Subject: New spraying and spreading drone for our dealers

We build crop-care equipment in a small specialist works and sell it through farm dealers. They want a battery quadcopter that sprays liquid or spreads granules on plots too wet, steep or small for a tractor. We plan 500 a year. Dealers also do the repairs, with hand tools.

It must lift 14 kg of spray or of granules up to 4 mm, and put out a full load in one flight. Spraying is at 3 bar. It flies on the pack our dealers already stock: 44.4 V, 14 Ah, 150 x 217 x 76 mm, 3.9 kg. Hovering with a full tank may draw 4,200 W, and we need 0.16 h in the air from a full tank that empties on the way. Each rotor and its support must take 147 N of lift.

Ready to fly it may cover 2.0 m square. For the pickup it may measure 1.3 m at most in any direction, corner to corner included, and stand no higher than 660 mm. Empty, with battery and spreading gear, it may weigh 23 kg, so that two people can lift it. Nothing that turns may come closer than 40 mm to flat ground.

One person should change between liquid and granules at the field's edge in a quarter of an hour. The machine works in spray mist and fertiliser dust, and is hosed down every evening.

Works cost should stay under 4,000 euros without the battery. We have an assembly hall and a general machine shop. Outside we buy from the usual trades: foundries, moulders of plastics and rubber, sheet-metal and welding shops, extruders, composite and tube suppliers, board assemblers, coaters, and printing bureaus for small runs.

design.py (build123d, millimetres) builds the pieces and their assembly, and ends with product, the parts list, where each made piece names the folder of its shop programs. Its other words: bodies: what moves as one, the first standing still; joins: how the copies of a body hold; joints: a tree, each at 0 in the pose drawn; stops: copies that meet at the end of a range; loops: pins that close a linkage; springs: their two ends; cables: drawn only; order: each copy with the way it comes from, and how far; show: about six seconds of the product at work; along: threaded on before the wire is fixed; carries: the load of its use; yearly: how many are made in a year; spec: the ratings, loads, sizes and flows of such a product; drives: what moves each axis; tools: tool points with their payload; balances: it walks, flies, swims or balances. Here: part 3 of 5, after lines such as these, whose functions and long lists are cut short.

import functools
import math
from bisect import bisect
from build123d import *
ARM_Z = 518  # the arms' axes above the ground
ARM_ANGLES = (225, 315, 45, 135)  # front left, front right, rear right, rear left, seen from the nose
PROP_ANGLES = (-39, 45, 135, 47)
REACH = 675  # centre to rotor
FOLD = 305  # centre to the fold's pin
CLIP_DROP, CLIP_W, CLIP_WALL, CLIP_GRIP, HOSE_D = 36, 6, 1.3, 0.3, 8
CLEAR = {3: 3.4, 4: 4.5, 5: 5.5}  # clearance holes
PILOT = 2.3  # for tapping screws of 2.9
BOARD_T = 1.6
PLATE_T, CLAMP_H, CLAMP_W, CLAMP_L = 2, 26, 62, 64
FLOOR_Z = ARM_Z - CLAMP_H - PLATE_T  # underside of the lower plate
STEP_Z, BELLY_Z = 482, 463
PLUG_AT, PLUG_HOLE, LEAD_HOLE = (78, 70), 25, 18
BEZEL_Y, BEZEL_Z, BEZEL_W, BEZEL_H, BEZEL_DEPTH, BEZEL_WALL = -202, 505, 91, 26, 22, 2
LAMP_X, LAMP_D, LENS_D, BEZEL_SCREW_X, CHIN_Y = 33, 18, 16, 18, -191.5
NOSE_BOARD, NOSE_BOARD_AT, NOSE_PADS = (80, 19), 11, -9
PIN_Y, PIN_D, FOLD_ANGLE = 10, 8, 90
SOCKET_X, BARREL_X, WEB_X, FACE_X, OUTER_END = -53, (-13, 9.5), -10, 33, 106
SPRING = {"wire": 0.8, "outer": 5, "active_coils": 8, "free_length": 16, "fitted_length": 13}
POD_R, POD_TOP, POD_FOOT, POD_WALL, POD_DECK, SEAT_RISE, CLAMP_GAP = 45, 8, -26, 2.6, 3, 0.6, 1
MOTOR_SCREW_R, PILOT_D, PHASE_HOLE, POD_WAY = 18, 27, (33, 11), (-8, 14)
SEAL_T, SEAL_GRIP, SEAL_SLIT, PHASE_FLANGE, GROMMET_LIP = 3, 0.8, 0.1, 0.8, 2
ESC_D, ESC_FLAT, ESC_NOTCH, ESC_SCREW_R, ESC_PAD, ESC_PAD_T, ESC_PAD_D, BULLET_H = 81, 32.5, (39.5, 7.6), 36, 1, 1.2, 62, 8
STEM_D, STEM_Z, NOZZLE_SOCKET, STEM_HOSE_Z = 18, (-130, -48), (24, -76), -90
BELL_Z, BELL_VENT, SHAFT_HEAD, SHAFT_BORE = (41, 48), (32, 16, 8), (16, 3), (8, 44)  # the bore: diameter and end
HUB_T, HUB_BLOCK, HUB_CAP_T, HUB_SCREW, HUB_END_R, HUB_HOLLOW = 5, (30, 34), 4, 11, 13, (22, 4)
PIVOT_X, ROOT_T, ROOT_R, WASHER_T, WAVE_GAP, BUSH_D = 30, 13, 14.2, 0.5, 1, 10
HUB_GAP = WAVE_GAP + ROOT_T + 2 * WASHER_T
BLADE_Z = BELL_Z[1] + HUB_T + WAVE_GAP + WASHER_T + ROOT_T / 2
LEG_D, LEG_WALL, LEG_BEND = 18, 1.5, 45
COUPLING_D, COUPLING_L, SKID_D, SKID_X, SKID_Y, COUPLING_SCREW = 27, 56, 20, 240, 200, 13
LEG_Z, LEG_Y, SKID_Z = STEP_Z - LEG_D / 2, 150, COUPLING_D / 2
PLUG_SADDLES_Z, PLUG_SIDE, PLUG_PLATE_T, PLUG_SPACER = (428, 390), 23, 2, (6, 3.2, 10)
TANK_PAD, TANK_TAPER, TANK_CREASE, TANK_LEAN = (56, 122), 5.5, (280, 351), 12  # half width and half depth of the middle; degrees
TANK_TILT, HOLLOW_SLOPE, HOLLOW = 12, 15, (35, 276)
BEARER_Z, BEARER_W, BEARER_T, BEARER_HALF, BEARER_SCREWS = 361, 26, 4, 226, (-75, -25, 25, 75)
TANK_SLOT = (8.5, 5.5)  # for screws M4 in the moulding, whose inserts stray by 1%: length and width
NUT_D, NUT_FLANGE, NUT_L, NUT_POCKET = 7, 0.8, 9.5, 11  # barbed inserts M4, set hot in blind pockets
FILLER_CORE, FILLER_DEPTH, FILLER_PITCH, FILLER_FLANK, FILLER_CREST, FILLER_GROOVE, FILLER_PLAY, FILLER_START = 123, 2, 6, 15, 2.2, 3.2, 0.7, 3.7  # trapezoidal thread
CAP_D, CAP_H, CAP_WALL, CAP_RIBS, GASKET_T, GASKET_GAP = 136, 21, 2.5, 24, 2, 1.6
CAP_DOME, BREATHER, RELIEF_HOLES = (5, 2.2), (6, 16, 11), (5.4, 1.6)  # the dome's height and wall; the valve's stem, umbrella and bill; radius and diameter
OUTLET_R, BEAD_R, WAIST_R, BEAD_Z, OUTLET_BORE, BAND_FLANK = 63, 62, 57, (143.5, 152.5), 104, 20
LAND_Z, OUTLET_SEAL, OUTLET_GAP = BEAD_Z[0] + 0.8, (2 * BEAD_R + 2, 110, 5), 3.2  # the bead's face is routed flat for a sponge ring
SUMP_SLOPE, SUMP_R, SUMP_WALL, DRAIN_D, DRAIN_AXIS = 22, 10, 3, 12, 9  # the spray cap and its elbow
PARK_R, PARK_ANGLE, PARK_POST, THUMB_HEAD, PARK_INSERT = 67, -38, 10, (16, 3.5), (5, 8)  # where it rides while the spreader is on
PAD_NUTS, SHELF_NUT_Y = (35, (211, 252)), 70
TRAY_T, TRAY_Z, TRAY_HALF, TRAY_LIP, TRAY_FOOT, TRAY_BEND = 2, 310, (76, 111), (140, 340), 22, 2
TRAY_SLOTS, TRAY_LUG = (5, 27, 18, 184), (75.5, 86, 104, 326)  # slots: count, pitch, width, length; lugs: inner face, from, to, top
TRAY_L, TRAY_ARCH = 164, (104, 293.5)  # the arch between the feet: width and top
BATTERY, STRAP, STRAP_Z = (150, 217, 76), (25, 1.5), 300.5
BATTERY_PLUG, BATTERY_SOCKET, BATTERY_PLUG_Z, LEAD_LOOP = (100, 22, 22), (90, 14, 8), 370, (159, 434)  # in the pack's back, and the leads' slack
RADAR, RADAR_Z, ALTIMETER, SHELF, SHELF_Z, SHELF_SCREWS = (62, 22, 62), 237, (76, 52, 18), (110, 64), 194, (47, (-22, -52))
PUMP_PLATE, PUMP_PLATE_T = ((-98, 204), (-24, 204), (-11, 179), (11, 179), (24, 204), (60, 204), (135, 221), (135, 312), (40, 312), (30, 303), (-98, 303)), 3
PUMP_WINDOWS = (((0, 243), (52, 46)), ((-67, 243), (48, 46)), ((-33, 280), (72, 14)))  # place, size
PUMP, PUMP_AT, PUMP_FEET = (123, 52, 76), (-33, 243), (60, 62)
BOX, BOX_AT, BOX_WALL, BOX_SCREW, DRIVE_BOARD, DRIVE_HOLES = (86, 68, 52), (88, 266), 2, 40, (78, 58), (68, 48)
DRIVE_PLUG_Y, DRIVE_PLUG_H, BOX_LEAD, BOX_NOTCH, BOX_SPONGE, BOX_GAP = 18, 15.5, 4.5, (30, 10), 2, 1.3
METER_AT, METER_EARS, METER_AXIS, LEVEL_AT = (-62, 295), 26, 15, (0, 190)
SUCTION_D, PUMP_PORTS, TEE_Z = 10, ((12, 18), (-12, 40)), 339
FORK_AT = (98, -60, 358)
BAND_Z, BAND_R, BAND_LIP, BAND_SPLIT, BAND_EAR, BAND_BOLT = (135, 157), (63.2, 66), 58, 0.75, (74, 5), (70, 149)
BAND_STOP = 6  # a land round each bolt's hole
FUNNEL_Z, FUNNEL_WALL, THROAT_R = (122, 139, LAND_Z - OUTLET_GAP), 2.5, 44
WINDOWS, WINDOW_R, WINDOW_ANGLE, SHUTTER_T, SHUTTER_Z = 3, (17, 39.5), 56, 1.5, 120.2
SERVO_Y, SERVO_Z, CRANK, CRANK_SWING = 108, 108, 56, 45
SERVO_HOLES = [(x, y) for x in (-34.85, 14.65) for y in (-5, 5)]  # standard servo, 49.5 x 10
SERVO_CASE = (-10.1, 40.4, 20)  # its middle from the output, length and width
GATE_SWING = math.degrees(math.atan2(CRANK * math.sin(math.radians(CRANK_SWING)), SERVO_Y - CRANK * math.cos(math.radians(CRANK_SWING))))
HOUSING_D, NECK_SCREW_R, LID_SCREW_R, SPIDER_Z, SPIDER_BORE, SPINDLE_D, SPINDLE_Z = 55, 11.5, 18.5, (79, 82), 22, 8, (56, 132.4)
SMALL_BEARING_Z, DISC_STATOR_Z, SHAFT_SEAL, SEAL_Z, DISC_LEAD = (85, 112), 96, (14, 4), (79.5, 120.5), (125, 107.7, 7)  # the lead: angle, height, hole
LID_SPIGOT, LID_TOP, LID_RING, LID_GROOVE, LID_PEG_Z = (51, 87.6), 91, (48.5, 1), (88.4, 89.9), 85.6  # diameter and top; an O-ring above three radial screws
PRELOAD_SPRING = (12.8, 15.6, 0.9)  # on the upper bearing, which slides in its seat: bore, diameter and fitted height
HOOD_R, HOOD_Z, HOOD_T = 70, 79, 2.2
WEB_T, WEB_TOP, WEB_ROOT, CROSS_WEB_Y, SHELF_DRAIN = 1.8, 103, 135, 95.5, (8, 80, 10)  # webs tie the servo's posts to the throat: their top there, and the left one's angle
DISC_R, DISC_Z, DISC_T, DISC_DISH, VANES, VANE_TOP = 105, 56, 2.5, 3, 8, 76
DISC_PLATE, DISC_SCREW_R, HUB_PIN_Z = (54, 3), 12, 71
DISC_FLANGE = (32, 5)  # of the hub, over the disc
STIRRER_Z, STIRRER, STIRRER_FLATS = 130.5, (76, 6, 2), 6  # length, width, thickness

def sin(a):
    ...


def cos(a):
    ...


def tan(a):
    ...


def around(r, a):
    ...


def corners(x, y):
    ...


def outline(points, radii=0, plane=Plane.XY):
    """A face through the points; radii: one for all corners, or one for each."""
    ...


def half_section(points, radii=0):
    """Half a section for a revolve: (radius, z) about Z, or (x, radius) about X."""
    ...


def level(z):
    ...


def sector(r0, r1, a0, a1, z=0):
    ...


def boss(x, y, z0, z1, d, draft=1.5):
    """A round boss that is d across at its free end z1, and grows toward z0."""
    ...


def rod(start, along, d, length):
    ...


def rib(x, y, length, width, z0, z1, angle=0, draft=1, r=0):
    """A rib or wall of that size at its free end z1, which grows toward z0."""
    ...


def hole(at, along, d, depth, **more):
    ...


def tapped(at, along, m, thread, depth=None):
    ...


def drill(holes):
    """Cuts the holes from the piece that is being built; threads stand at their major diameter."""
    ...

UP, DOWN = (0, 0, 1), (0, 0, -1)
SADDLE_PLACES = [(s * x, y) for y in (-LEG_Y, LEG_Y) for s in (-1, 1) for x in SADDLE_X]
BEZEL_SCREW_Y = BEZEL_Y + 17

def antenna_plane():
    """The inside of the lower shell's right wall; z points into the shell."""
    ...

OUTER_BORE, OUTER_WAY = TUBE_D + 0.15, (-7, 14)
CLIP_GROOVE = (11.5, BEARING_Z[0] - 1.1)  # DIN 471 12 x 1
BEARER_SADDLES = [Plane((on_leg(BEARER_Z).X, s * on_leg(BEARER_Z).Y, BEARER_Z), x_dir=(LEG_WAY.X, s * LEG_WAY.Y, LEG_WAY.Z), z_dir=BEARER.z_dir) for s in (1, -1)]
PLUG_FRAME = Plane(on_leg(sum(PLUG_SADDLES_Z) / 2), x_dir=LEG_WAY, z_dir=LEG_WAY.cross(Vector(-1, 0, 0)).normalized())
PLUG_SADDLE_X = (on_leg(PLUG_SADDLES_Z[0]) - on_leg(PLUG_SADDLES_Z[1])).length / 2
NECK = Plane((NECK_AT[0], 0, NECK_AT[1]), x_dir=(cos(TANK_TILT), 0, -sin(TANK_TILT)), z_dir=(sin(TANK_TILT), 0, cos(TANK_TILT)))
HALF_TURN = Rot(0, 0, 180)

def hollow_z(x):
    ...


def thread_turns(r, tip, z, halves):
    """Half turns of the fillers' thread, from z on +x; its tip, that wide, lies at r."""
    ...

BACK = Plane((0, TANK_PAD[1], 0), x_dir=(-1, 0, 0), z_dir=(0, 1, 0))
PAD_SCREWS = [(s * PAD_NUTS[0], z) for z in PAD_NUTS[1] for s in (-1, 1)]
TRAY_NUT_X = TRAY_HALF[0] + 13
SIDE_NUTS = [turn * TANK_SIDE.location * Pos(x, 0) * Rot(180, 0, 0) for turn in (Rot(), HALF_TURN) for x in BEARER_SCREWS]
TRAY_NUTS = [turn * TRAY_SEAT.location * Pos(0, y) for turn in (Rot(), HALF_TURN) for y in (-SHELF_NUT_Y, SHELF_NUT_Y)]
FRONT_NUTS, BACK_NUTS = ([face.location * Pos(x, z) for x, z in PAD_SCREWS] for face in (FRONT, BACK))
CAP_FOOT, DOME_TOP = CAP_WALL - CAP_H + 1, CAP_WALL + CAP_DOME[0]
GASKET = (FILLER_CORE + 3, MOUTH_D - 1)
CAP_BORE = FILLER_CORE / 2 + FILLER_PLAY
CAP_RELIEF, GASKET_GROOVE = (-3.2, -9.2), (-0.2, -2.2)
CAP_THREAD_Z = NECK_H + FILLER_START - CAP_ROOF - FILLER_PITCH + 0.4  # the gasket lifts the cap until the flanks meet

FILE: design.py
def make_filler_cap(moulded=False):
    """The underside of its roof lies on z = 0. The dome takes the breather valve; the gasket snaps into a groove behind the thread."""
    r, inside = CAP_D / 2 - 1.2, DOME_TOP - CAP_DOME[1]
    with BuildPart() as cap:
        revolve(half_section([(CAP_BORE - 0.2, 0), (CAP_BORE, CAP_FOOT), (r, CAP_FOOT), (r - 0.4, CAP_WALL), (12, CAP_WALL), (10, DOME_TOP),
                              (BREATHER[0] / 2, DOME_TOP), (BREATHER[0] / 2, inside), (8.3, inside), (10.2, 0)], [0, 0, 0, 3, 1, 2, 0, 0, 0, 0]), Axis.Z)
        add([rod((s * RELIEF_HOLES[0], 0, inside), UP, RELIEF_HOLES[1], CAP_DOME[1]) for s in (-1, 1)], mode=Mode.SUBTRACT)
        add([rib(*around(r - 1.2, 360 * k / CAP_RIBS), 4, 2.6, CAP_FOOT, -1, 360 * k / CAP_RIBS, 1.2, 1) for k in range(CAP_RIBS)])
        if not moulded:  # the shop has no unscrewing core, so the thread is turned
            add(rod((0, 0, CAP_RELIEF[0]), DOWN, 2 * (CAP_BORE + FILLER_DEPTH) + 0.2, CAP_RELIEF[0] - CAP_RELIEF[1]), mode=Mode.SUBTRACT)
            add(rod((0, 0, GASKET_GROOVE[0]), DOWN, GASKET[0], GASKET_GROOVE[0] - GASKET_GROOVE[1]), mode=Mode.SUBTRACT)
            for half in thread_turns(CAP_BORE + FILLER_DEPTH, FILLER_GROOVE, CAP_THREAD_Z, 5):
                add(half, mode=Mode.SUBTRACT)
    return cap.part


def make_breather_valve():
    """Its bill lets air into the tank, and shuts on liquid; its umbrella, on z = 0, covers the relief holes and lifts at 0.15 bar."""
    (stem, umbrella, bill), under = BREATHER, -CAP_DOME[1]
    r = stem / 2 + 0.1
    with BuildPart() as valve:
        revolve(half_section([(0, -bill), (r, -bill), (r, under - 2), (r + 0.6, under - 0.4), (r + 0.6, under), (r, under), (r, 0), (umbrella / 2, 0), (umbrella / 2, 0.6), (r, 1.8), (2, 1.8), (2, under - 2), (0, 3 - bill)]), Axis.Z)
        with BuildSketch(Plane.XZ):
            for s in (-1, 1):
                add(outline([(s * 0.6, -bill), (s * r, -bill), (s * r, under - 2.5)]))
        extrude(amount=stem, both=True, mode=Mode.SUBTRACT)
    return valve.part


def ring(outer, inner, t):
    with BuildPart() as flat:
        with BuildSketch():
            Circle(outer / 2)
            Circle(inner / 2, mode=Mode.SUBTRACT)
        extrude(amount=t)
    return flat.part


def make_gasket():
    return ring(*GASKET, GASKET_T)


def make_outlet_seal():
    """Closed-cell EPDM sponge. Squeezed by 1.8, it takes up the moulding's scatter, and loads the band with only some 300 N."""
    return ring(*OUTLET_SEAL)


FLANGE = [(BAND_LIP - 1.5, FUNNEL_Z[1] - (BEAD_R - BAND_LIP + 1.5) * tan(BAND_FLANK)), (BEAD_R, FUNNEL_Z[1]), (BEAD_R, FUNNEL_Z[2]), (BAND_LIP - 3.6, FUNNEL_Z[2]), (BAND_LIP - 3.9, FUNNEL_Z[1] - 2.5)]  # for the band
SUMP_FLOOR = FLANGE[-1][1] - (FLANGE[-1][0] - SUMP_R) * tan(SUMP_SLOPE)
SUMP_FOOT = SUMP_FLOOR - SUMP_WALL


def make_spray_cap():
    """For spraying it takes the spreader's place under the band, and is the tank's sump. With the spreader on, it rides on the drive box, still on its hose"""
    with BuildPart() as cap:
        revolve(half_section([*FLANGE, (SUMP_R, SUMP_FLOOR), (DRAIN_D / 2, SUMP_FLOOR), (DRAIN_D / 2, SUMP_FOOT), (SUMP_R - 0.8, SUMP_FOOT), (BAND_LIP - 1.6, FLANGE[-1][1] - 1.8)]), Axis.Z)
        add([boss(x, 0, FUNNEL_Z[1] - 3, FUNNEL_Z[1], THUMB_HEAD[0] + 0.6) for x in (-PARK_R, PARK_R)], mode=Mode.SUBTRACT)  # seats of the thumb screws
    return cap.part


def bent_strip(points, t, radius, plane):
    """The section of a sheet whose left face runs through the points, with bends of that inner radius."""
    points = [Vector(*p) for p in points]
    normals = [Vector((b - a).Y, (a - b).X).normalized() for a, b in zip(points, points[1:])]
    other = [p + (m + n) * (t / (1 + m.dot(n))) for p, m, n in zip(points, normals[:1] + normals, normals + normals[-1:])]
    left = [(b - a).cross(c - b).Z > 0 for a, b, c in zip(points, points[1:], points[2:])]
    return outline([tuple(p) for p in points + other[::-1]], [0, *(radius + t * (not k) for k in left), 0, 0, *(radius + t * k for k in left[::-1]), 0], plane)


TRAY_TOP = TRAY_Z + TRAY_T
TRAY_KNEE = hollow_z(TRAY_HALF[0]) + (NUT_FLANGE + TRAY_T) / cos(HOLLOW_SLOPE)  # where the feet's upper faces meet the sides
STRAP_SLOT = (STRAP[0] + 2, 3.5)
TRAY_SLOT_ANGLE = math.degrees(math.atan2(SHELF_NUT_Y, TRAY_NUT_X))  # the slots point to the middle, as the tank shrinks


def make_battery_tray():
    x, y = TRAY_HALF
    toe = (x + TRAY_FOOT * cos(HOLLOW_SLOPE), TRAY_KNEE + TRAY_FOOT * sin(HOLLOW_SLOPE))
    with BuildPart() as tray:
        extrude(bent_strip([(-toe[0], toe[1]), (-x, TRAY_KNEE), (-x, TRAY_TOP), (x, TRAY_TOP), (x, TRAY_KNEE), toe], TRAY_T, TRAY_BEND, Plane.XZ), amount=TRAY_L / 2, both=True)
        extrude(bent_strip([(TRAY_T - y, TRAY_LIP[1]), (TRAY_T - y, TRAY_TOP), (y - TRAY_T, TRAY_TOP), (y - TRAY_T, TRAY_LIP[1])], TRAY_T, TRAY_BEND, Plane.YZ), amount=TRAY_LIP[0] / 2, both=True)
        side, start, end, top = TRAY_LUG  # four lugs keep the pack in line
        for offset in (start, -end):
            extrude(bent_strip([(-side, top), (-side, TRAY_TOP), (side, TRAY_TOP), (side, top)], TRAY_T, TRAY_BEND, Plane.XZ.offset(offset)), amount=end - start, dir=(0, -1, 0))
        count, pitch, width, length = TRAY_SLOTS
        with BuildSketch(level(TRAY_Z)):
            with GridLocations(pitch, 0, count, 1):
                SlotOverall(length, width, rotation=90)
        extrude(amount=TRAY_T, mode=Mode.SUBTRACT)
        with BuildSketch(Plane.YZ):
            with Locations((0, STRAP_Z)):
                Rectangle(*STRAP_SLOT)
        extrude(amount=x + 1, both=True, mode=Mode.SUBTRACT)
        for place, s in zip(TRAY_NUTS, (-1, 1, -1, 1)):
            with BuildSketch(place):
                SlotOverall(*TANK_SLOT, rotation=s * TRAY_SLOT_ANGLE)
            extrude(amount=2 * TRAY_T, mode=Mode.SUBTRACT)
        arch = [(toe[0] + 2, HOLLOW[1]), (toe[0] + 2, TRAY_Z), (x + 1, TRAY_ARCH[1])]
        extrude(outline(arch + [(-u, z) for u, z in arch[::-1]], plane=Plane.XZ), amount=TRAY_ARCH[0] / 2, both=True, mode=Mode.SUBTRACT)
    return tray.part


def make_battery():
    w, l, h = BATTERY
    with BuildPart() as battery:
        Box(w, l, h, align=(Align.CENTER, Align.CENTER, Align.MIN))
        fillet(battery.edges(), 3)
        with BuildSketch(Plane.XZ.offset(-l / 2)):
            with Locations((0, BATTERY_PLUG_Z - TRAY_TOP)):
                Rectangle(*BATTERY_SOCKET[:2])
        extrude(amount=BATTERY_SOCKET[2], mode=Mode.SUBTRACT)
        with Locations(*[(x, 60, h) for x in (-18, -6, 6, 18)]):
            Box(7, 4, 1, mode=Mode.SUBTRACT)  # charge lamps
    return battery.part


def make_battery_plug():
    with BuildPart() as plug:
        w, h, depth = BATTERY_SOCKET
        Box(w + 0.04, h + 0.04, depth, align=(Align.CENTER, Align.CENTER, Align.MAX))  # tight in the pack's socket
        with BuildSketch():
            RectangleRounded(*BATTERY_PLUG[:2], 6)
        extrude(amount=BATTERY_PLUG[2])
    return plug.part

def make_strap():
    x, top, t = TRAY_HALF[0], TRAY_TOP + BATTERY[2], STRAP[1]
    low = STRAP_Z + STRAP_SLOT[1] / 2
    with BuildPart() as strap:
        with BuildSketch(Plane.XZ):
            add(outline([(x + t, low - t), (x + t, top + t), (-x - t, top + t), (-x - t, low - t)], [t, 3, 3, t]))
            add(outline([(x, low), (x, top), (-x, top), (-x, low)], [0, 3 - t, 3 - t, 0]), mode=Mode.SUBTRACT)
        extrude(amount=STRAP[0] / 2, both=True)
    return strap.part


BRACKET_HALF, BRACKET_TOP = PAD_NUTS[0] + 6, PAD_NUTS[1][1] + 6
BRACKET_Y, SHELF_BACK = -TANK_PAD[1] - NUT_FLANGE, 8
SHELF_HOLES = [(s * SHELF_SCREWS[0], BRACKET_Y + y) for y in SHELF_SCREWS[1] for s in (-1, 1)]
ALTIMETER_Y = BRACKET_Y + sum(SHELF_SCREWS[1]) / 2
BRACKET_WINDOW = (PAD_NUTS[0] - 6, PAD_NUTS[1][1] - 8)


def make_radar_bracket():
    t = TRAY_T
    with BuildPart() as bracket:
        extrude(bent_strip([(BRACKET_Y - SHELF[1], SHELF_Z + t), (BRACKET_Y - t, SHELF_Z + t), (BRACKET_Y - t, BRACKET_TOP)], t, TRAY_BEND, Plane.YZ), amount=BRACKET_HALF, both=True)
        with Locations((0, BRACKET_Y - SHELF_BACK, SHELF_Z)):
            Box(SHELF[0], SHELF[1] - SHELF_BACK, t, align=(Align.CENTER, Align.MAX, Align.MIN))
        with Locations((0, BRACKET_Y + 1, SHELF_Z - 1)):
            Box(2 * BRACKET_WINDOW[0], SHELF_BACK + 1, BRACKET_WINDOW[1] - SHELF_Z + 1, align=(Align.CENTER, Align.MAX, Align.MIN), mode=Mode.SUBTRACT)
        add([n * rod((0, 0, 0), UP, TANK_SLOT[1], 4) for n in FRONT_NUTS] + [rod((x, y, SHELF_Z), UP, CLEAR[3], t) for x, y in SHELF_HOLES], mode=Mode.SUBTRACT)
    return bracket.part


RADAR_EAR = 3


def make_radar():
    """Its back lies on z = 0; y is the height above the ground."""
    with BuildPart() as radar:
        with BuildSketch():
            with Locations((0, RADAR_Z)):
                RectangleRounded(RADAR[0], RADAR[2], 2)
        extrude(amount=RADAR[1])
        chamfer(radar.edges().group_by(Axis.Z)[-1], 1)
        with BuildSketch():
            with Locations(*PAD_SCREWS):
                Circle(5)
                Circle(TANK_SLOT[1] / 2, mode=Mode.SUBTRACT)
        extrude(amount=RADAR_EAR)
        add(rod((RADAR[0] / 2, RADAR_Z - 3, 12), (1, 0, 0), 4, 16))
    return radar.part


def make_altimeter():
    """Hangs under z = 0 by four lugs."""
    w, l, h = ALTIMETER
    with BuildPart() as unit:
        with BuildSketch():
            RectangleRounded(w, l, 3)
        extrude(amount=-h)
        chamfer(unit.edges().group_by(Axis.Z)[0], 1.5)
        with BuildSketch():
            with Locations(*[(0, y - ALTIMETER_Y) for _, y in SHELF_HOLES[::2]]):
                SlotOverall(2 * SHELF_SCREWS[0] + 9, 9)
            with Locations(*[(x, y - ALTIMETER_Y) for x, y in SHELF_HOLES]):
                Circle(CLEAR[3] / 2, mode=Mode.SUBTRACT)
        extrude(amount=-RADAR_EAR)
        add(rod((w / 2, 0, -13), (1, 0, 0), 4, 15))
    return unit.part


# ---- On the tank's back. Places are seen from behind: x to the viewer's right, y the height.
PLATE_BACK = BACK.offset(NUT_FLANGE + PUMP_PLATE_T)
PUMP_SCREWS = [(PUMP_AT[0] + x, PUMP_AT[1] + y) for x, y in corners(PUMP_FEET[0] / 2 + 15, PUMP_FEET[1] / 2)]
BOX_SCREWS = [(BOX_AT[0] + s * 22, BOX_AT[1] + t * BOX_SCREW) for s, t in corners(1, 1)]
METER_SCREWS = [(METER_AT[0] + s * METER_EARS, METER_AT[1]) for s in (-1, 1)]
PUMP_PLATE_HOLES = [*[tapped((x, y, 0), UP, 3, 4.5, 6) for x, y in PUMP_SCREWS + BOX_SCREWS + METER_SCREWS], hole((*LEVEL_AT, 0), UP, 11, 8, tap=12, tap_depth=5.5, pitch=1)]


def make_pump_plate():
    with BuildPart() as plate:
        with BuildSketch():
            add(outline(PUMP_PLATE, 6))
            with Locations(*PAD_SCREWS):
                Circle(TANK_SLOT[1] / 2, mode=Mode.SUBTRACT)
            for place, size in PUMP_WINDOWS:
                with Locations(place):
                    RectangleRounded(*size, 6, mode=Mode.SUBTRACT)
        extrude(amount=PUMP_PLATE_T)
        drill(PUMP_PLATE_HOLES)
    return plate.part


PUMP_FOOT_H = 7


def make_pump():
    length, high, wide = PUMP
    with BuildPart() as pump:
        with Locations((0, 0, PUMP_FOOT_H - 1.5)):
            Box(PUMP_FEET[0] + 42, wide - 2, 3)
        add([rod((x - PUMP_AT[0], y - PUMP_AT[1], 0), UP, 11, PUMP_FOOT_H) for x, y in PUMP_SCREWS])
        add(rod((-12, 0, high - 24), (1, 0, 0), 46, length / 2 + 12))  # motor and controller
        with Locations((-32, 0, high / 2 + 2.5)):
            Box(44, 48, high - 5)  # diaphragm head
        add([rod((-53, *port), (-1, 0, 0), d - 2, 9) for port, d in zip(PUMP_PORTS, (SUCTION_D, HOSE_D))])
        add([rod((x - PUMP_AT[0], y - PUMP_AT[1], 0), UP, CLEAR[3], PUMP_FOOT_H) for x, y in PUMP_SCREWS], mode=Mode.SUBTRACT)
    return pump.part


def make_flow_meter():
    with BuildPart() as meter:
        with BuildSketch():
            SlotOverall(2 * METER_EARS + 9, 10)
            with Locations((METER_EARS, 0), (-METER_EARS, 0)):
                Circle(CLEAR[3] / 2, mode=Mode.SUBTRACT)
        extrude(amount=RADAR_EAR)
        add([rod((0, 0, 0), UP, 28, 26), rod((-21, 0, METER_AXIS), (1, 0, 0), HOSE_D - 2, 42)])
        chamfer(meter.edges().group_by(Axis.Z)[-1], 2)
    return meter.part


def make_level_sensor():
    with BuildPart() as sensor:
        revolve(half_section([(0, -PUMP_PLATE_T), (6, -PUMP_PLATE_T), (6, 0), (8, 0), (8, 3), (6, 3), (6, 26), (3, 30), (0, 30)]), Axis.Z)
    return sensor.part


def make_drain_fitting():
    """An elbow that seals in the spray cap's floor; its mesh thimble is open down to that floor."""
    r, end = DRAIN_D / 2 + 0.4, -20  # squeezed into the hole
    with BuildPart() as fitting:
        revolve(half_section([(0, end), (4, end), (4.5, -6), (r + 0.8, -SUMP_WALL - 1), (r + 0.8, -SUMP_WALL), (r, -SUMP_WALL), (r, 0), (8.5, 0), (8.5, 3), (6, 3), (6, DRAIN_AXIS + 6), (0, DRAIN_AXIS + 6)]), Axis.Z)
        add(rod((0, 0, DRAIN_AXIS), (-1, 0, 0), SUCTION_D - 2, 20))
        add([rod((0, 0, end), UP, 6, DRAIN_AXIS + 3 - end), rod((0, 0, DRAIN_AXIS), (-1, 0, 0), 5.5, 20), *(rod((0, -8, z), (0, 1, 0), 4, 16) for z in (-8, -14))], mode=Mode.SUBTRACT)
    return fitting.part


def make_line_plug(d, length):
    """A mated pair with its coupling nut; it hangs down from z = 0."""
    r, middle = d / 2, -length / 2
    with BuildPart() as plug:
        revolve(half_section([(0, 0), (0.65 * r, 0), (0.85 * r, -8), (0.85 * r, middle + 6), (r, middle + 6), (r, middle - 6), (0.85 * r, middle - 6), (0.85 * r, 8 - length), (0.65 * r, -length), (0, -length)]), Axis.Z)
    return plug.part


FORK_MOUTHS = [Pos(0, 0, -14) * Rot(180, 0, 0), Pos(0, -6.5, 16), Pos(0, 6.5, 16)]
COLLET = [(4.6, 0), (4.6, -3), (5, -3), (4.6, -4.5), (HOSE_D / 2, -4.5)]


def make_hose_fork():
    with BuildPart() as fork:
        add(rod((0, 0, -14), UP, 14, 14))
        with BuildSketch(level(-2)):
            SlotOverall(25, 12, rotation=90)
        extrude(amount=18)
        add([mouth * Solid.revolve(half_section([(0, 0), *COLLET, (HOSE_D / 2, -17), (0, -17)]), 360, Axis.Z) for mouth in FORK_MOUTHS], mode=Mode.SUBTRACT)
    return fork.part


def make_release_collar():
    with BuildPart() as collar:
        revolve(half_section([(HOSE_D / 2, 3), (6.2, 3), (6.2, 0), *COLLET]), Axis.Z)
    return collar.part


def make_hose_tee():
    with BuildPart() as tee:
        add([rod((-18, 0, 0), (1, 0, 0), 14, 36), rod((0, 0, 0), DOWN, 13, 18)])
        add([rod((-18, 0, 0), (1, 0, 0), HOSE_D, 36), rod((0, 0, 0), DOWN, HOSE_D, 18)], mode=Mode.SUBTRACT)
    return tee.part


BOX_NOTCHES = (-10, 0, 10)
BOX_BOARD_Z = BOX[2] - BOX_WALL - 8
BOX_LEAD_Z = (BOX_GAP + BOX_NOTCH[1]) / 2
BOX_GASKET = ((BOX[0] + 1.6, BOX[1] + 1.6, 5.8), (BOX[0] - 2 * BOX_WALL, BOX[1] - 2 * BOX_WALL, 3))
PARK_POSTS = [around(s * PARK_R, PARK_ANGLE) for s in (-1, 1)]


def box_cores():
    """The notches for the seals, the rebate for the gasket, and the hollows of the posts."""
    w, l, r = BOX_GASKET[0]
    return [*(rib(0, s * BOX[1] / 2, BOX_NOTCH[0], 8, -1, BOX_NOTCH[1], draft=5) for s in (-1, 1)), rib(0, 0, w + 0.4, l + 0.4, -1, BOX_GAP, r=r + 0.2),
            *(boss(x, y, -1, BOX[2] - PARK_INSERT[1] - 3, 6, 1.3) for x, y in PARK_POSTS)]


BOX_SEAL = [(s * ((BOX_NOTCH[0] + SEAL_GRIP) / 2 + (BOX_NOTCH[1] - y) * tan(5)), y) for s, y in ((-1, BOX_GAP), (1, BOX_GAP), (1, BOX_NOTCH[1] + 1), (-1, BOX_NOTCH[1] + 1))]


def make_box_seal():
    """Glued in a notch of the drive box. Three leads are laid in through its slits, which shut when the box squeezes it on the gasket."""
    with BuildPart() as seal:
        with BuildSketch():
            add(outline(BOX_SEAL))
            with Locations(*[(x, BOX_LEAD_Z) for x in BOX_NOTCHES]):
                Circle(BOX_LEAD / 2, mode=Mode.SUBTRACT)
                Rectangle(SEAL_SLIT, BOX_LEAD_Z, align=(Align.CENTER, Align.MAX), mode=Mode.SUBTRACT)
        extrude(amount=SEAL_T)
    return seal.part


def make_box_gasket():
    with BuildPart() as gasket:
        with BuildSketch():
            RectangleRounded(*BOX_GASKET[0])
            RectangleRounded(*BOX_GASKET[1], mode=Mode.SUBTRACT)
        extrude(amount=BOX_SPONGE)
    return gasket.part


def make_drive_box():
    """Its ears lie on z = 0, on the pump plate. It is as high as the board's mated plugs and their leads' bends; the spray cap rides on its two posts."""
    w, l, h = BOX
    with BuildPart() as box:
        add(rib(0, 0, w, l, 0, h, r=5))
        fillet(box.edges().group_by(Axis.Z)[-1], 3)
        add([rib(x - BOX_AT[0], y - BOX_AT[1] - math.copysign(2, y - BOX_AT[1]), 10, 14, 0, RADAR_EAR, r=4) for x, y in BOX_SCREWS])
        add([boss(x, y, 0, h, PARK_POST, 1) for x, y in PARK_POSTS])
        add([rib(*around(s * (PARK_R - 10), PARK_ANGLE), 14, 1.6, 0, h, PARK_ANGLE + turn, 0.6) for s in (-1, 1) for turn in (0, 90)])
        add(rib(0, 0, w - 2 * BOX_WALL, l - 2 * BOX_WALL, -1, h - BOX_WALL, r=3), mode=Mode.SUBTRACT)
        add([boss(x, y, h - 1, BOX_BOARD_Z, 5.6) for x, y in corners(DRIVE_HOLES[0] / 2, DRIVE_HOLES[1] / 2)])
        add([boss(x, y, BOX_BOARD_Z - 1, BOX_BOARD_Z + 8.4, PILOT - 0.1, 0.6) for x, y in corners(DRIVE_HOLES[0] / 2, DRIVE_HOLES[1] / 2)], mode=Mode.SUBTRACT)
        add([rod((x - BOX_AT[0], y - BOX_AT[1], 0), UP, CLEAR[3], RADAR_EAR) for x, y in BOX_SCREWS], mode=Mode.SUBTRACT)
        add([rod((x, y, h), DOWN, PARK_INSERT[0], PARK_INSERT[1] + 1) for x, y in PARK_POSTS] + box_cores(), mode=Mode.SUBTRACT)
    return box.part


def make_drive_board():
    with BuildPart() as board:
        with BuildSketch():
            RectangleRounded(*DRIVE_BOARD, 3)
            with Locations(*corners(DRIVE_HOLES[0] / 2, DRIVE_HOLES[1] / 2)):
                Circle(1.6, mode=Mode.SUBTRACT)
        extrude(amount=BOARD_T)
    return board.part


# ---- Spreader
def band_joint(side):
    """The face of a segment's ear; the segment lies about +x, and z points into the ear."""
    return Plane((0, 0, 0), x_dir=(*around(1, side * 45), 0), z_dir=(*around(1, -side * 45), 0)).offset(BAND_SPLIT)


def band_bolt(side):
    return band_joint(side).from_local_coords((BAND_BOLT[0], 0, 0)) + Vector(0, 0, BAND_BOLT[1])


BAND_HOLES = [hole(band_bolt(s) - (p := band_joint(s)).z_dir * BAND_SPLIT, p.z_dir, CLEAR[3], BAND_SPLIT + BAND_EAR[1] + 0.5) for s in (-1, 1)]


def make_band_segment(moulded=False):
    """A quarter of the band whose flanks draw the funnel's flange up to the tank's bead. The ears meet on their lands, so the bolts don't bend them."""
    (low, high), (inner, out) = BAND_Z, BAND_R
    flanks = [(r, BEAD_Z[1] + (BEAD_R - r) * tan(BAND_FLANK)) for r in (BAND_LIP, inner)] + [(r, FUNNEL_Z[1] - (BEAD_R - r) * tan(BAND_FLANK)) for r in (inner, BAND_LIP)]
    with BuildPart() as segment:
        revolve(half_section([(BAND_LIP, low + 0.2), (out, low + 0.4), (out, high - 0.4), (BAND_LIP, high - 0.2), *flanks]).rotate(Axis.Z, -45), Axis.Z, 90)
        for s in (-1, 1):
            ear = [(inner + 1, BAND_BOLT[1] - 7), (BAND_EAR[0], BAND_BOLT[1] - 6), (BAND_EAR[0], BAND_BOLT[1] + 6), (inner + 1, BAND_BOLT[1] + 7)]
            joint = band_joint(s)
            add(Solid.extrude(outline([(r, z * joint.y_dir.Z) for r, z in ear], [0, 2, 2, 0], joint), joint.z_dir * BAND_EAR[1]))
            split(bisect_by=joint, keep=Keep.TOP)
            add(Plane(band_bolt(s), z_dir=joint.z_dir) * boss(0, 0, 0, -BAND_SPLIT, BAND_STOP, 50))
        loft([outline(corners(17 + g, 3.5 + g), 3, Plane((x, 0, BAND_BOLT[1]), x_dir=(0, 1, 0), z_dir=(1, 0, 0))) for x, g in ((55, 0), (70, 0.4))], mode=Mode.SUBTRACT)
        if not moulded:
            drill(BAND_HOLES)
    return segment.part


WINDOW_ANGLES = [90 - GATE_SWING + 360 * k / WINDOWS for k in range(WINDOWS)]
WEB_ANGLES = [a + 180 / WINDOWS for a in WINDOW_ANGLES]
NECK_SCREWS, LID_SCREWS = [around(NECK_SCREW_R, a) for a in WEB_ANGLES], [around(LID_SCREW_R, a) for a in (30, 150, 270)]
HOUSING_BOSS, SHUTTER_BORE = 16.4, 29
FUNNEL_FLOOR = FUNNEL_Z[0] + FUNNEL_WALL


def gate_window(angle, z=0):
    """22.5 by 28: six grains of 4 across."""
    with BuildSketch(level(z)) as window:
        add(sector(*WINDOW_R, angle - WINDOW_ANGLE / 2, angle + WINDOW_ANGLE / 2))
        fillet(window.vertices(), 1.5)
    return window.sketch


def make_funnel():
    foot, under, top = FUNNEL_Z
    with BuildPart() as funnel:
        revolve(half_section([(HOUSING_BOSS / 2 + 0.1, foot), (THROAT_R, foot), (BAND_LIP - 1.6, under - 3.6), *FLANGE, (THROAT_R - 1.4, FUNNEL_FLOOR), (HOUSING_BOSS / 2 + 0.1, FUNNEL_FLOOR)]), Axis.Z)
        for a in WINDOW_ANGLES:
            extrude(gate_window(a, foot), amount=FUNNEL_WALL, dir=UP, mode=Mode.SUBTRACT)
        add([rod((x, y, foot), UP, CLEAR[3], FUNNEL_WALL) for x, y in NECK_SCREWS], mode=Mode.SUBTRACT)
    return funnel.part


SHUTTER_TAB, SHUTTER_R, CRANK_PIN = 9, THROAT_R - 2.7, 3


def shutter_outline():
    """The tab lies along +x."""
    reach = math.hypot(CRANK * sin(CRANK_SWING), SERVO_Y - CRANK * cos(CRANK_SWING))
    with BuildSketch() as sketch:
        Circle(SHUTTER_R)
        add([gate_window(a - WINDOW_ANGLES[0]) for a in WEB_ANGLES], mode=Mode.SUBTRACT)
        SlotCenterPoint((SERVO_Y - CRANK, 0), (reach + 0.5, 0), SHUTTER_TAB)
        Circle(SHUTTER_BORE / 2 + 0.125, mode=Mode.SUBTRACT)
        SlotCenterPoint(((SERVO_Y - CRANK + reach) / 2, 0), (reach + 0.5, 0), CRANK_PIN + 0.25, mode=Mode.SUBTRACT)
    return sketch.sketch


def make_shutter():
    with BuildPart() as shutter:
        extrude(shutter_outline(), amount=SHUTTER_T)
    return shutter.part


def make_stirrer():
    """Sweeps 6 above the gate's windows, keyed on the spindle's flats."""
    length, width, t = STIRRER
    with BuildSketch() as key:
        Circle(SPINDLE_D / 2 + 0.1)
        Rectangle(2 * SPINDLE_D, STIRRER_FLATS + 0.15, mode=Mode.INTERSECT)
    with BuildPart() as stirrer:
        with BuildSketch():
            Circle(7)
            SlotOverall(length, width)
            add(key.sketch, mode=Mode.SUBTRACT)
        extrude(amount=t)
    return stirrer.part


THROAT_HOLES = [hole((*around(THROAT_R + 0.2, DISC_LEAD[0]), DISC_LEAD[1]), (*around(-1, DISC_LEAD[0]), 0), 5.5, 4)]
SERVO_SCREWS = [(-x, SERVO_Y + y) for x, y in SERVO_HOLES]


def shelf_webs():
    """One from the throat to each pair of the servo's posts, and one across."""
    right, right_rear, left, left_rear = (Vector(*p) for p in SERVO_SCREWS)
    root = Vector(*around(THROAT_R - 2, WEB_ROOT))
    bend = root + (left - root) * ((CROSS_WEB_Y - root.Y) / (left.Y - root.Y))
    runs = [(Vector(right.X, THROAT_R / 2), right_rear), (root, left), (left, left_rear), (bend, Vector(right.X, CROSS_WEB_Y))]
    return [rib(*tuple((a + b) / 2)[:2], (b - a).length, WEB_T, HOOD_Z + 1, SERVO_Z - 0.3, math.degrees(math.atan2((b - a).Y, (b - a).X)), 0.7) for a, b in runs]


def make_throat(moulded=False):
    top, (low, high), inner = FUNNEL_Z[0], SPIDER_Z, THROAT_R - 2.3
    with BuildPart() as throat:
        add(shelf_webs())
        revolve(half_section([(0, HOOD_Z), (HOOD_R - 6, HOOD_Z + 0.5), (THROAT_R - 1, high + 1), (THROAT_R - 1, WEB_TOP), (CROSS_WEB_Y - 5, SERVO_Z), (0, SERVO_Z)]), Axis.Z, mode=Mode.SUBTRACT)
        revolve(half_section([(inner, top), (THROAT_R, top), (THROAT_R + 0.4, high + 1.8), (HOOD_R - 6, HOOD_Z + HOOD_T), (HOOD_R, HOOD_Z + HOOD_T), (HOOD_R, HOOD_Z), (HOOD_R - 6.3, HOOD_Z),
                         (THROAT_R + 0.6, high - 0.6), (THROAT_R, low), (inner - 0.4, low), (inner - 0.4, high)]), Axis.Z)
        with BuildSketch(level(low)):  # the spider under the motor
            Circle(HOUSING_D / 2)
            Circle(SPIDER_BORE / 2, mode=Mode.SUBTRACT)
            with PolarLocations(34, WINDOWS, WEB_ANGLES[0]):
                Rectangle(17, 7)
            with Locations(*LID_SCREWS):
                Circle(CLEAR[3] / 2, mode=Mode.SUBTRACT)
        extrude(amount=high - low)
        with BuildSketch(level(HOOD_Z)):  # the servo's shelf
            add(outline([(-30, 50), (41, 50), (41, SERVO_Y + 14), (-21, SERVO_Y + 14), (-21, CROSS_WEB_Y)], 5))
            Circle(HOOD_R - 4, mode=Mode.SUBTRACT)
            with Locations((-SERVO_CASE[0], SERVO_Y)):
                RectangleRounded(SERVO_CASE[1] + 0.8, SERVO_CASE[2] + 1, 1, mode=Mode.SUBTRACT)
            with Locations(SHELF_DRAIN[:2]):
                Circle(SHELF_DRAIN[2] / 2, mode=Mode.SUBTRACT)
        extrude(amount=HOOD_T)
        add([boss(x, y, HOOD_Z + 1, SERVO_Z, 6.6, 0.7) for x, y in SERVO_SCREWS])
        add([boss(x, y, SERVO_Z + 1, SERVO_Z - 12, 2.65, 0.6) for x, y in SERVO_SCREWS] + [boss(x, y, HOOD_Z - 1, SERVO_Z - 14, 3, 1) for x, y in SERVO_SCREWS], mode=Mode.SUBTRACT)
        ends = [Vector(*around(r, 90 + s * GATE_SWING)) + Vector(*around(s * SHUTTER_TAB / 2, 180 + s * GATE_SWING)) for s, r in ((-1, 30), (-1, 60), (1, 60), (1, 30))]
        extrude(outline([tuple(p) for p in ends], plane=level(top)), amount=SHUTTER_Z - 0.4 - top, mode=Mode.SUBTRACT)  # its ends stop the shutter's tab
        if not moulded:
            drill(THROAT_HOLES)
    return throat.part


SMALL_BEARING = (16, 5)  # 688
SMALL_SEAT, SLIDING_SEAT = SMALL_BEARING[0] / 2 - 0.007, SMALL_BEARING[0] / 2 + 0.009  # N7, G7
LOWER_RACE, UPPER_RACE = (z + SMALL_BEARING[1] for z in SMALL_BEARING_Z)  # the bearings' tops
HOUSING_FOOT, HOUSING_TOP, DISC_STATOR = SPIDER_Z[1] + 1, SEAL_Z[1] + SHAFT_SEAL[1], (50, 8)
SEAL_R = SHAFT_SEAL[0] / 2
HOUSING_OUTSIDE = [(HOUSING_D / 2, HOUSING_FOOT), (HOUSING_D / 2, SMALL_BEARING_Z[1]), (WINDOW_R[0] - 0.5, SHUTTER_Z), (SHUTTER_BORE / 2, SHUTTER_Z), (SHUTTER_BORE / 2, FUNNEL_Z[0]), (HOUSING_BOSS / 2, FUNNEL_Z[0]),
                   (HOUSING_BOSS / 2, HOUSING_TOP - 0.3), (HOUSING_BOSS / 2 - 0.3, HOUSING_TOP)]  # the cone sheds the granules
HOUSING_SEAL = [(SEAL_R + 0.3, HOUSING_TOP), (SEAL_R, HOUSING_TOP - 0.5), (SEAL_R, SEAL_Z[1]), (6.5, SEAL_Z[1])]
STATOR_SEAT, SPIGOT_SEAT = DISC_STATOR[0] / 2 + 0.025, LID_SPIGOT[0] / 2
HOUSING_INSIDE = [(6.5, UPPER_RACE + PRELOAD_SPRING[2]), (SLIDING_SEAT, UPPER_RACE + PRELOAD_SPRING[2]), (SLIDING_SEAT, SMALL_BEARING_Z[1] + 0.3), (SLIDING_SEAT + 0.3, SMALL_BEARING_Z[1]), (24.3, SMALL_BEARING_Z[1]),
                  (24.3, DISC_STATOR_Z + 8), (STATOR_SEAT, DISC_STATOR_Z + 8), (STATOR_SEAT, LID_GROOVE[0] + 0.1), (SPIGOT_SEAT, LID_SPIGOT[1] + 0.1), (SPIGOT_SEAT, HOUSING_FOOT + 0.3), (SPIGOT_SEAT + 0.3, HOUSING_FOOT)]
LID_PEGS = [((*around(HOUSING_D / 2, a), LID_PEG_Z), (*around(1, a), 0)) for a in WEB_ANGLES]  # they clock the throat's stops to the funnel's windows
HOUSING_HOLES = [*[tapped((x, y, FUNNEL_Z[0]), DOWN, 3, 6.4, 7.8) for x, y in NECK_SCREWS], hole((*around(HOUSING_D / 2, DISC_LEAD[0]), DISC_LEAD[1]), (*around(-1, DISC_LEAD[0]), 0), DISC_LEAD[2], 4.2),
                 *[hole(seat, -Vector(out), 3.2, 3) for seat, out in LID_PEGS]]


def make_disc_housing():
    with BuildPart() as housing:
        revolve(half_section(HOUSING_OUTSIDE + HOUSING_SEAL + HOUSING_INSIDE), Axis.Z)
        drill(HOUSING_HOLES)
    return housing.part


LID_PILOT = [(SPIDER_BORE / 2 - 0.6, SEAL_Z[0]), (SPIDER_BORE / 2 - 0.1, SEAL_Z[0] + 0.5), (SPIDER_BORE / 2 - 0.1, SPIDER_Z[1])]
LID_OUTSIDE = [(HOUSING_D / 2, SPIDER_Z[1]), (HOUSING_D / 2, HOUSING_FOOT), (SPIGOT_SEAT - 0.02, HOUSING_FOOT), (SPIGOT_SEAT - 0.02, LID_SPIGOT[1] - 0.3), (STATOR_SEAT - 0.05, LID_SPIGOT[1]),
               (STATOR_SEAT - 0.05, LID_TOP - 0.4), (STATOR_SEAT - 0.45, LID_TOP)]
LID_INSIDE = [(8.3, LID_TOP), (SMALL_SEAT, LID_TOP - 0.3), (SMALL_SEAT, SMALL_BEARING_Z[0]), (6.5, SMALL_BEARING_Z[0])]
LID_SEAL = [(6.5, SEAL_Z[0] + SHAFT_SEAL[1]), (SEAL_R, SEAL_Z[0] + SHAFT_SEAL[1]), (SEAL_R, SEAL_Z[0] + 0.5), (SEAL_R + 0.3, SEAL_Z[0])]
LID_HOLES = [*[tapped((x, y, SPIDER_Z[1]), UP, 3, 5.8, 7.2) for x, y in LID_SCREWS], *[tapped((*around(SPIGOT_SEAT, a), LID_PEG_Z), (*around(-1, a), 0), 3, 5, 6.5) for a in WEB_ANGLES]]


def make_housing_lid():
    """Slides into the housing, and locates the spindle by the lower bearing."""
    with BuildPart() as lid:
        revolve(half_section(LID_PILOT + LID_OUTSIDE + LID_INSIDE + LID_SEAL), Axis.Z)
        revolve(half_section([(LID_RING[0] / 2, z) for z in LID_GROOVE] + [(SPIGOT_SEAT, z) for z in LID_GROOVE[::-1]]), Axis.Z, mode=Mode.SUBTRACT)
        drill(LID_HOLES)
    return lid.part


SPINDLE = [(SPINDLE_D / 2 - 0.5, SPINDLE_Z[0]), (SPINDLE_D / 2, SPINDLE_Z[0] + 0.8), (SPINDLE_D / 2, LOWER_RACE), (5.2, LOWER_RACE), (5.2, DISC_STATOR_Z - 3.5), (14, DISC_STATOR_Z - 3.5), (14, DISC_STATOR_Z - 2),
           (12.985, DISC_STATOR_Z - 2), (12.985, DISC_STATOR_Z + 9.5), (12.5, DISC_STATOR_Z + 10), (6.5, DISC_STATOR_Z + 10), (6.5, SMALL_BEARING_Z[1] - 0.4), (5.2, SMALL_BEARING_Z[1] - 0.4),
           (5.2, SMALL_BEARING_Z[1]), (SPINDLE_D / 2, SMALL_BEARING_Z[1]), (SPINDLE_D / 2, SPINDLE_Z[1] - 0.8), (SPINDLE_D / 2 - 0.4, SPINDLE_Z[1])]
PIN_WAY = (*around(1, 180 / VANES), 0)
SPINDLE_HOLES = [hole((*around(-SPINDLE_D / 2, 180 / VANES), HUB_PIN_Z), PIN_WAY, 2.8, SPINDLE_D + 3, ream=2.97), tapped((0, 0, SPINDLE_Z[1]), DOWN, 4, 9)]


def make_spindle():
    with BuildPart() as spindle:
        revolve(half_section([(0, SPINDLE_Z[0]), *SPINDLE, (0, SPINDLE_Z[1])]), Axis.Z)
        with Locations(*[(0, s * (STIRRER_FLATS / 2 + 1), STIRRER_Z) for s in (-1, 1)]):
            Box(SPINDLE_D, 2, STIRRER[2], align=(Align.CENTER, Align.CENTER, Align.MIN), mode=Mode.SUBTRACT)
        drill(SPINDLE_HOLES)
    return spindle.part


DISC_HUB_Z, DISC_BOSS_D, DISC_FLAT = (DISC_Z - 2, HUB_PIN_Z + 4), 16, DISC_PLATE[0] / 2 + 3
DISC_SCREWS, DISC_SEAT = [around(DISC_SCREW_R, a) for a in range(0, 360, 90)], DISC_Z + DISC_T
DISC_PILOT_R, DISC_FLANGE_R, DISC_FLANGE_TOP = DISC_BOSS_D / 2 - 0.05, DISC_FLANGE[0] / 2, DISC_SEAT + DISC_FLANGE[1]
DISC_HUB = [(DISC_PILOT_R - 0.5, DISC_HUB_Z[0]), (DISC_PILOT_R, DISC_HUB_Z[0] + 0.5), (DISC_PILOT_R, DISC_SEAT), (DISC_FLANGE_R, DISC_SEAT), (DISC_FLANGE_R, DISC_FLANGE_TOP), (DISC_PILOT_R, DISC_FLANGE_TOP),
            (DISC_PILOT_R, DISC_HUB_Z[1] - 0.5), (DISC_PILOT_R - 0.5, DISC_HUB_Z[1])]
DISC_HUB_HOLES = [*[tapped((x, y, DISC_SEAT), UP, 3, DISC_FLANGE[1] + 1.5, DISC_FLANGE[1] + 3) for x, y in DISC_SCREWS], hole((*around(-DISC_BOSS_D / 2, 180 / VANES), HUB_PIN_Z), PIN_WAY, 2.8, DISC_BOSS_D + 3, ream=3)]


def make_disc_hub():
    """Stays on the spindle: with the four screws out, plate and disc drop off its pilot."""
    r = SPINDLE_D / 2 + 0.01
    with BuildPart() as hub:
        revolve(half_section([(r, DISC_HUB_Z[0]), *DISC_HUB, (r, DISC_HUB_Z[1])]), Axis.Z)
        drill(DISC_HUB_HOLES)
    return hub.part


def make_disc_plate():
    with BuildPart() as plate:
        with BuildSketch():
            Circle(DISC_PLATE[0] / 2)
            Circle(DISC_BOSS_D / 2 + 0.1, mode=Mode.SUBTRACT)
            with Locations(*DISC_SCREWS):
                Circle(CLEAR[3] / 2, mode=Mode.SUBTRACT)
        extrude(amount=DISC_PLATE[1])
    return plate.part


def make_disc():
    r, flat, top = DISC_BOSS_D / 2 + 0.05, DISC_FLAT, DISC_SEAT
    with BuildPart() as disc:
        revolve(half_section([(r, DISC_Z), (flat, DISC_Z), (DISC_R, DISC_Z + DISC_DISH), (DISC_R, top + DISC_DISH), (flat, top), (r, top)]), Axis.Z)
        vane = Solid.extrude(half_section([(24, top - 1), (flat, top - 1), (DISC_R - 0.1, top + DISC_DISH - 1), (DISC_R - 0.5, VANE_TOP), (52, VANE_TOP), (30, top + 9)], [0, 0, 0, 1, 10, 6]).moved(Pos(0, -3)), (0, 6, 0))
        vane &= rib(0, 0, 3 * DISC_R, 2.6, DISC_Z, VANE_TOP + 1)
        add([Rot(0, 0, 360 * k / VANES) * vane for k in range(VANES)])
        add([rod((x, y, DISC_Z), UP, CLEAR[3], DISC_T) for x, y in DISC_SCREWS], mode=Mode.SUBTRACT)
    return disc.part


def make_disc_stator():
    """Frameless motor 50 x 8: the stack stands on z = 0."""
    r, h = DISC_STATOR[0] / 2, DISC_STATOR[1]
    with BuildPart() as stator:
        revolve(half_section([(17.5, 0), (18.8, 0), (18.8, -3), (19.8, -4), (22.4, -4), (23.4, -3), (23.4, 0), (r, 0), (r, h), (23.4, h), (23.4, h + 3), (22.4, h + 4), (19.8, h + 4), (18.8, h + 3), (18.8, h), (17.5, h)]), Axis.Z)
        with Locations((0, 0, h / 2)), PolarLocations(17.5, 18):
            Box(2.4, 1.2, h, mode=Mode.SUBTRACT)
    return stator.part


def make_disc_rotor():
    with BuildPart() as rotor:
        revolve(half_section([(13, -2), (16.9, -2), (16.9, 10), (13, 10)]), Axis.Z)
        with Locations((0, 0, 4)), PolarLocations(16.9, 20):
            Box(4, 0.5, 12, mode=Mode.SUBTRACT)
    return rotor.part


def make_shaft_seal():
    with BuildPart() as seal:
        r, h = SPINDLE_D / 2, SHAFT_SEAL[1]
        revolve(half_section([(SEAL_R, 0), (SEAL_R, h), (r + 0.4, h), (r, h - 0.8), (r + 0.5, h - 1.7), (r, 1), (r + 0.5, 0.3), (r + 1.3, 0.3), (r + 1.3, h - 1), (SEAL_R - 0.9, h - 1), (SEAL_R - 0.9, 0)]), Axis.Z)
    return seal.part


SERVO_EAR, HORN_Z = 2.5, (14.6, 17)


def make_servo_case():
    """Standard servo: the ears' undersides lie on z = 0."""
    with BuildPart() as case:
        with BuildSketch(level(-26.7)):
            with Locations((SERVO_CASE[0], 0)):
                RectangleRounded(*SERVO_CASE[1:], 1)
        extrude(amount=36.7)
        with BuildSketch():
            with Locations((SERVO_CASE[0], 0)):
                RectangleRounded(56, SERVO_CASE[2], 1.6)
            with Locations(*SERVO_HOLES):
                Circle(2, mode=Mode.SUBTRACT)
        extrude(amount=SERVO_EAR)
        add(rod((0, 0, 10), UP, 13, 1.6))
        add(rod((0, 0, 11.6), DOWN, 6, 8), mode=Mode.SUBTRACT)
    return case.part


def make_servo_horn():
    """The output with its aluminium arm, along +x."""
    with BuildPart() as horn:
        add([rod((0, 0, 3.6), UP, 5.9, 9), rod((0, 0, 12), UP, 9, HORN_Z[1] - 12 + 1.5)])
        with BuildSketch(level(HORN_Z[0])):
            SlotCenterPoint((CRANK / 2, 0), (CRANK, 0), 6.4)
            with Locations((CRANK, 0)):
                Circle(CRANK_PIN / 2, mode=Mode.SUBTRACT)
        extrude(amount=HORN_Z[1] - HORN_Z[0])
    return horn.part


# ---- Standard parts
def make_screw(kind, m, length):
    """The head stands on z = 0."""
    d, k, key = {"ISO4762": {3: (5.5, 3, 2.5), 4: (7, 4, 3)}, "ISO7380": {3: (5.7, 1.65, 2), 4: (7.6, 2.2, 2.5), 5: (9.5, 2.75, 3)},
                 "TAPPING": {2.2: (4.2, 1.8, 1.5), 2.9: (5.5, 2.4, 2), 3.5: (6.6, 2.9, 2.5)}}[kind][m]
    r = m / 2
    tip = [(0, -length), (0.1 * m, -length), (r, 0.8 * m - length)] if kind == "TAPPING" else [(0, -length), (0.77 * r, -length), (r, 0.12 * m - length)]
    head = {"ISO4762": [(d / 2, 0), (d / 2, 0.9 * k), (0.45 * d, k)], "ISO7380": [(d / 2, 0), (d / 2, 0.15 * k), (0.45 * d, 0.4 * k), (0.36 * d, 0.75 * k), (0.24 * d, k)],
            "TAPPING": [(d / 2, 0), (d / 2, 0.58 * k), (0.33 * d, k)]}[kind]
    with BuildPart() as screw:
        revolve(half_section([*tip, (r, 0), *head, (0, k)]), Axis.Z)
        with BuildSketch(level(k)):
            if kind == "TAPPING":
                Rectangle(1.4 * key, 0.3 * key)
                Rectangle(0.3 * key, 1.4 * key)
            else:
                RegularPolygon(key / 2, 6, major_radius=False)
        extrude(amount=-0.55 * k, mode=Mode.SUBTRACT)
    return screw.part


def make_lock_nut(m):
    flats, body, high = {3: (5.5, 2.4, 4), 4: (7, 3.2, 5)}[m]
    with BuildPart() as nut:
        with BuildSketch():
            RegularPolygon(flats / 2, 6, major_radius=False)
        extrude(amount=body)
        add(boss(0, 0, body, high, 0.8 * flats, 12))
        add(rod((0, 0, 0), UP, m, high), mode=Mode.SUBTRACT)
    return nut.part


def make_post_insert():
    with BuildPart() as insert:
        add(rod((0, 0, 0), DOWN, *PARK_INSERT))
        add(rod((0, 0, 0), DOWN, 4, PARK_INSERT[1]), mode=Mode.SUBTRACT)
    return insert.part


def make_thumb_screw(m, length):
    with BuildPart() as screw:
        add(rod((0, 0, 0), UP, *THUMB_HEAD))
        chamfer(screw.edges().group_by(Axis.Z)[-1], 0.5)
        add(rod((0, 0, 0), DOWN, m, length))
    return screw.part


def make_clinch_nut():
    with BuildPart() as nut:
        revolve(half_section([(2, -0.9), (2.7, -0.9), (2.7, 0), (3.95, 0), (3.95, 2), (2, 2)]), Axis.Z)
    return nut.part


def make_dowel(d, length):
    with BuildPart() as dowel:
        revolve(half_section([(0, 0), (d / 2 - 0.2, 0), (d / 2, 0.5), (d / 2, length - 0.5), (d / 2 - 0.2, length), (0, length)]), Axis.Z)
    return dowel.part


def make_grooved_pin(d, length):
    with BuildPart() as pin:
        add(make_dowel(d, length))
        with BuildSketch():
            with PolarLocations(d / 2, 3):
                Rectangle(0.15 * d, 0.15 * d, rotation=45)
        extrude(amount=length / 2, mode=Mode.SUBTRACT)
    return pin.part

def make_wave_washer(bore, d, gap):
    """As fitted: its crests press on both faces of the gap."""
    t, swing = 0.2, (gap - 0.2) / 2 + 0.04
    rims = [Edge.make_spline([Vector(*around(r, a), (gap - t) / 2 + swing * cos(3 * a)) for a in range(0, 360, 15)], periodic=True) for r in (bore / 2, d / 2)]
    with BuildPart() as washer:
        extrude(Face.make_surface_from_curves(*rims), amount=t, dir=UP)
    return washer.part


def make_o_ring(bore, cord):
    with BuildPart() as o_ring:
        Torus((bore + cord) / 2, cord / 2)
    return o_ring.part


def make_circlip():
    with BuildPart() as clip:
        with BuildSketch():
            with Locations((-0.3, 0)):
                Circle(7.5)
            with Locations((7.3, 2.1), (7.3, -2.1)):
                Circle(1.6)
            Circle(CLIP_GROOVE[0] / 2, mode=Mode.SUBTRACT)
            with Locations((7.3, 2.1), (7.3, -2.1)):
                Circle(0.7, mode=Mode.SUBTRACT)
            with Locations((7, 0)):
                Rectangle(6, 1.2, mode=Mode.SUBTRACT)
        extrude(amount=1)
    return clip.part


def make_catch_spring():
    return ring(SPRING["outer"], SPRING["outer"] - 2 * SPRING["wire"], SPRING["fitted_length"])


# ---- Places
def at(point, way=UP):
    """A place whose z points that way: for a screw, from the work to its head."""
    return Plane(tuple(point), z_dir=tuple(way)).location


FLIP = Rot(180, 0, 0)
TURNS = (Rot(), HALF_TURN)
ARMS = [Rot(0, 0, a) * Pos(0, 0, ARM_Z) for a in ARM_ANGLES]
FOLDS = [a * Pos(FOLD, 0, 0) for a in ARMS]
PODS = [a * Pos(REACH, 0, 0) for a in ARMS]
PROPS = [Pos(p.position) * Rot(0, 0, a) for p, a in zip(PODS, PROP_ANGLES)]
PIVOTS = [p * turn * Pos(PIVOT_X, 0, BLADE_Z) for p in PROPS for turn in TURNS]
HUB_FLOOR = Pos(0, 0, BELL_Z[1] + HUB_T - BLADE_Z)
HUB_TOP = BELL_Z[1] + HUB_T + HUB_GAP + HUB_CAP_T
KNUCKLE_SEAL = Plane((FACE_X + 1, OUTER_WAY[0], 0), x_dir=(0, 1, 0), z_dir=(1, 0, 0)).location
POD_SEAL = Plane((SEAL_T - POD_R + 0.2, 0, POD_WAY[0]), x_dir=UP, z_dir=(-1, 0, 0)).location
PHASE_SEAL = Pos(PHASE_HOLE[0], 0, POD_TOP - SEAT_RISE)
ESC = Pos(0, 0, POD_FOOT + ESC_PAD) * HALF_TURN
HINGES = [f * Pos(0, PIN_Y) for f in FOLDS]
BEAMS = [turn * Pos(0, -LEG_Y, FLOOR_Z + PLATE_T) for turn in TURNS]
BELLY_GROMMETS = [Pos(x, y, BELLY_Z) * FLIP for x, y in corners(PLUG_AT[0], -PLUG_AT[1])]  # the front right one first
BATTERY_BACK = Plane((0, BATTERY[1] / 2, BATTERY_PLUG_Z), x_dir=(1, 0, 0), z_dir=(0, 1, 0)).location
ANTENNAS = [turn * antenna_plane().location for turn in TURNS]
NOZZLES = [p * Pos(0, 0, STEM_Z[0]) for p in PODS]
NOSE = Plane((0, BEZEL_Y, BEZEL_Z), x_dir=(1, 0, 0), z_dir=(0, -1, 0)).location
BEZEL_SCREWS = [(x, BEZEL_SCREW_Y) for x in (-BEZEL_SCREW_X, BEZEL_SCREW_X)]
NOSE_BACK = -NOSE_BOARD_AT - BOARD_T
COUPLINGS = [Pos(x, s * SKID_Y, SKID_Z) * Rot(0, 0, -s * 90) for s in (-1, 1) for x in (-SKID_X, SKID_X)]
COUPLING_BOLTS = [(-COUPLING_SCREW, 0), (COUPLING_SCREW, 0)]
TOP_SADDLES = [Pos(x, y, LEG_Z) for x, y in SADDLE_PLACES]
SIDE_SADDLES = [turn * p.location for turn in TURNS for p in BEARER_SADDLES]
PLUG_SADDLES = [PLUG_FRAME.location * Pos(s * PLUG_SADDLE_X, 0) for s in (-1, 1)]
PLUG_PLATE = PLUG_FRAME.location * Pos(0, 0, LEG_D / 2)
PAYLOAD = PLUG_PLATE * Pos(0, PLUG_SIDE, -PLUG_SPACER[2])
NECKS = [turn * NECK.location for turn in TURNS]
TANK_SEATS, TRAY_SEATS = [nut * Pos(0, 0, NUT_FLANGE + t) for nuts, t in ((SIDE_NUTS, BEARER_T), (BACK_NUTS, PUMP_PLATE_T)) for nut in nuts], [nut * Pos(0, 0, NUT_FLANGE + TRAY_T) for nut in TRAY_NUTS]
BEHIND = PLATE_BACK.location
DRIVE_BOX = BEHIND * Pos(*BOX_AT)
DRIVE_BOARD_AT = DRIVE_BOX * Pos(0, 0, BOX_BOARD_Z) * FLIP
PARKED_CAP = DRIVE_BOX * Pos(0, 0, BOX[2] + FUNNEL_Z[2]) * Rot(0, 0, PARK_ANGLE) * FLIP
ELBOW = DRIVE_BOX * Pos(0, 0, BOX[2] + FUNNEL_Z[2] - SUMP_FOOT)
SERVO = Pos(0, SERVO_Y, SERVO_Z) * HALF_TURN
HORN = SERVO * Rot(0, 0, CRANK_SWING + 90)
BAND_JOINTS = [Rot(0, 0, a) * Pos(BAND_BOLT[0], 0, BAND_BOLT[1]) for a in range(0, 360, 90)]
BAND_GRIP = BAND_SPLIT + BAND_EAR[1]
FORKS = [Pos(s * FORK_AT[0], *FORK_AT[1:]) for s in (-1, 1)]
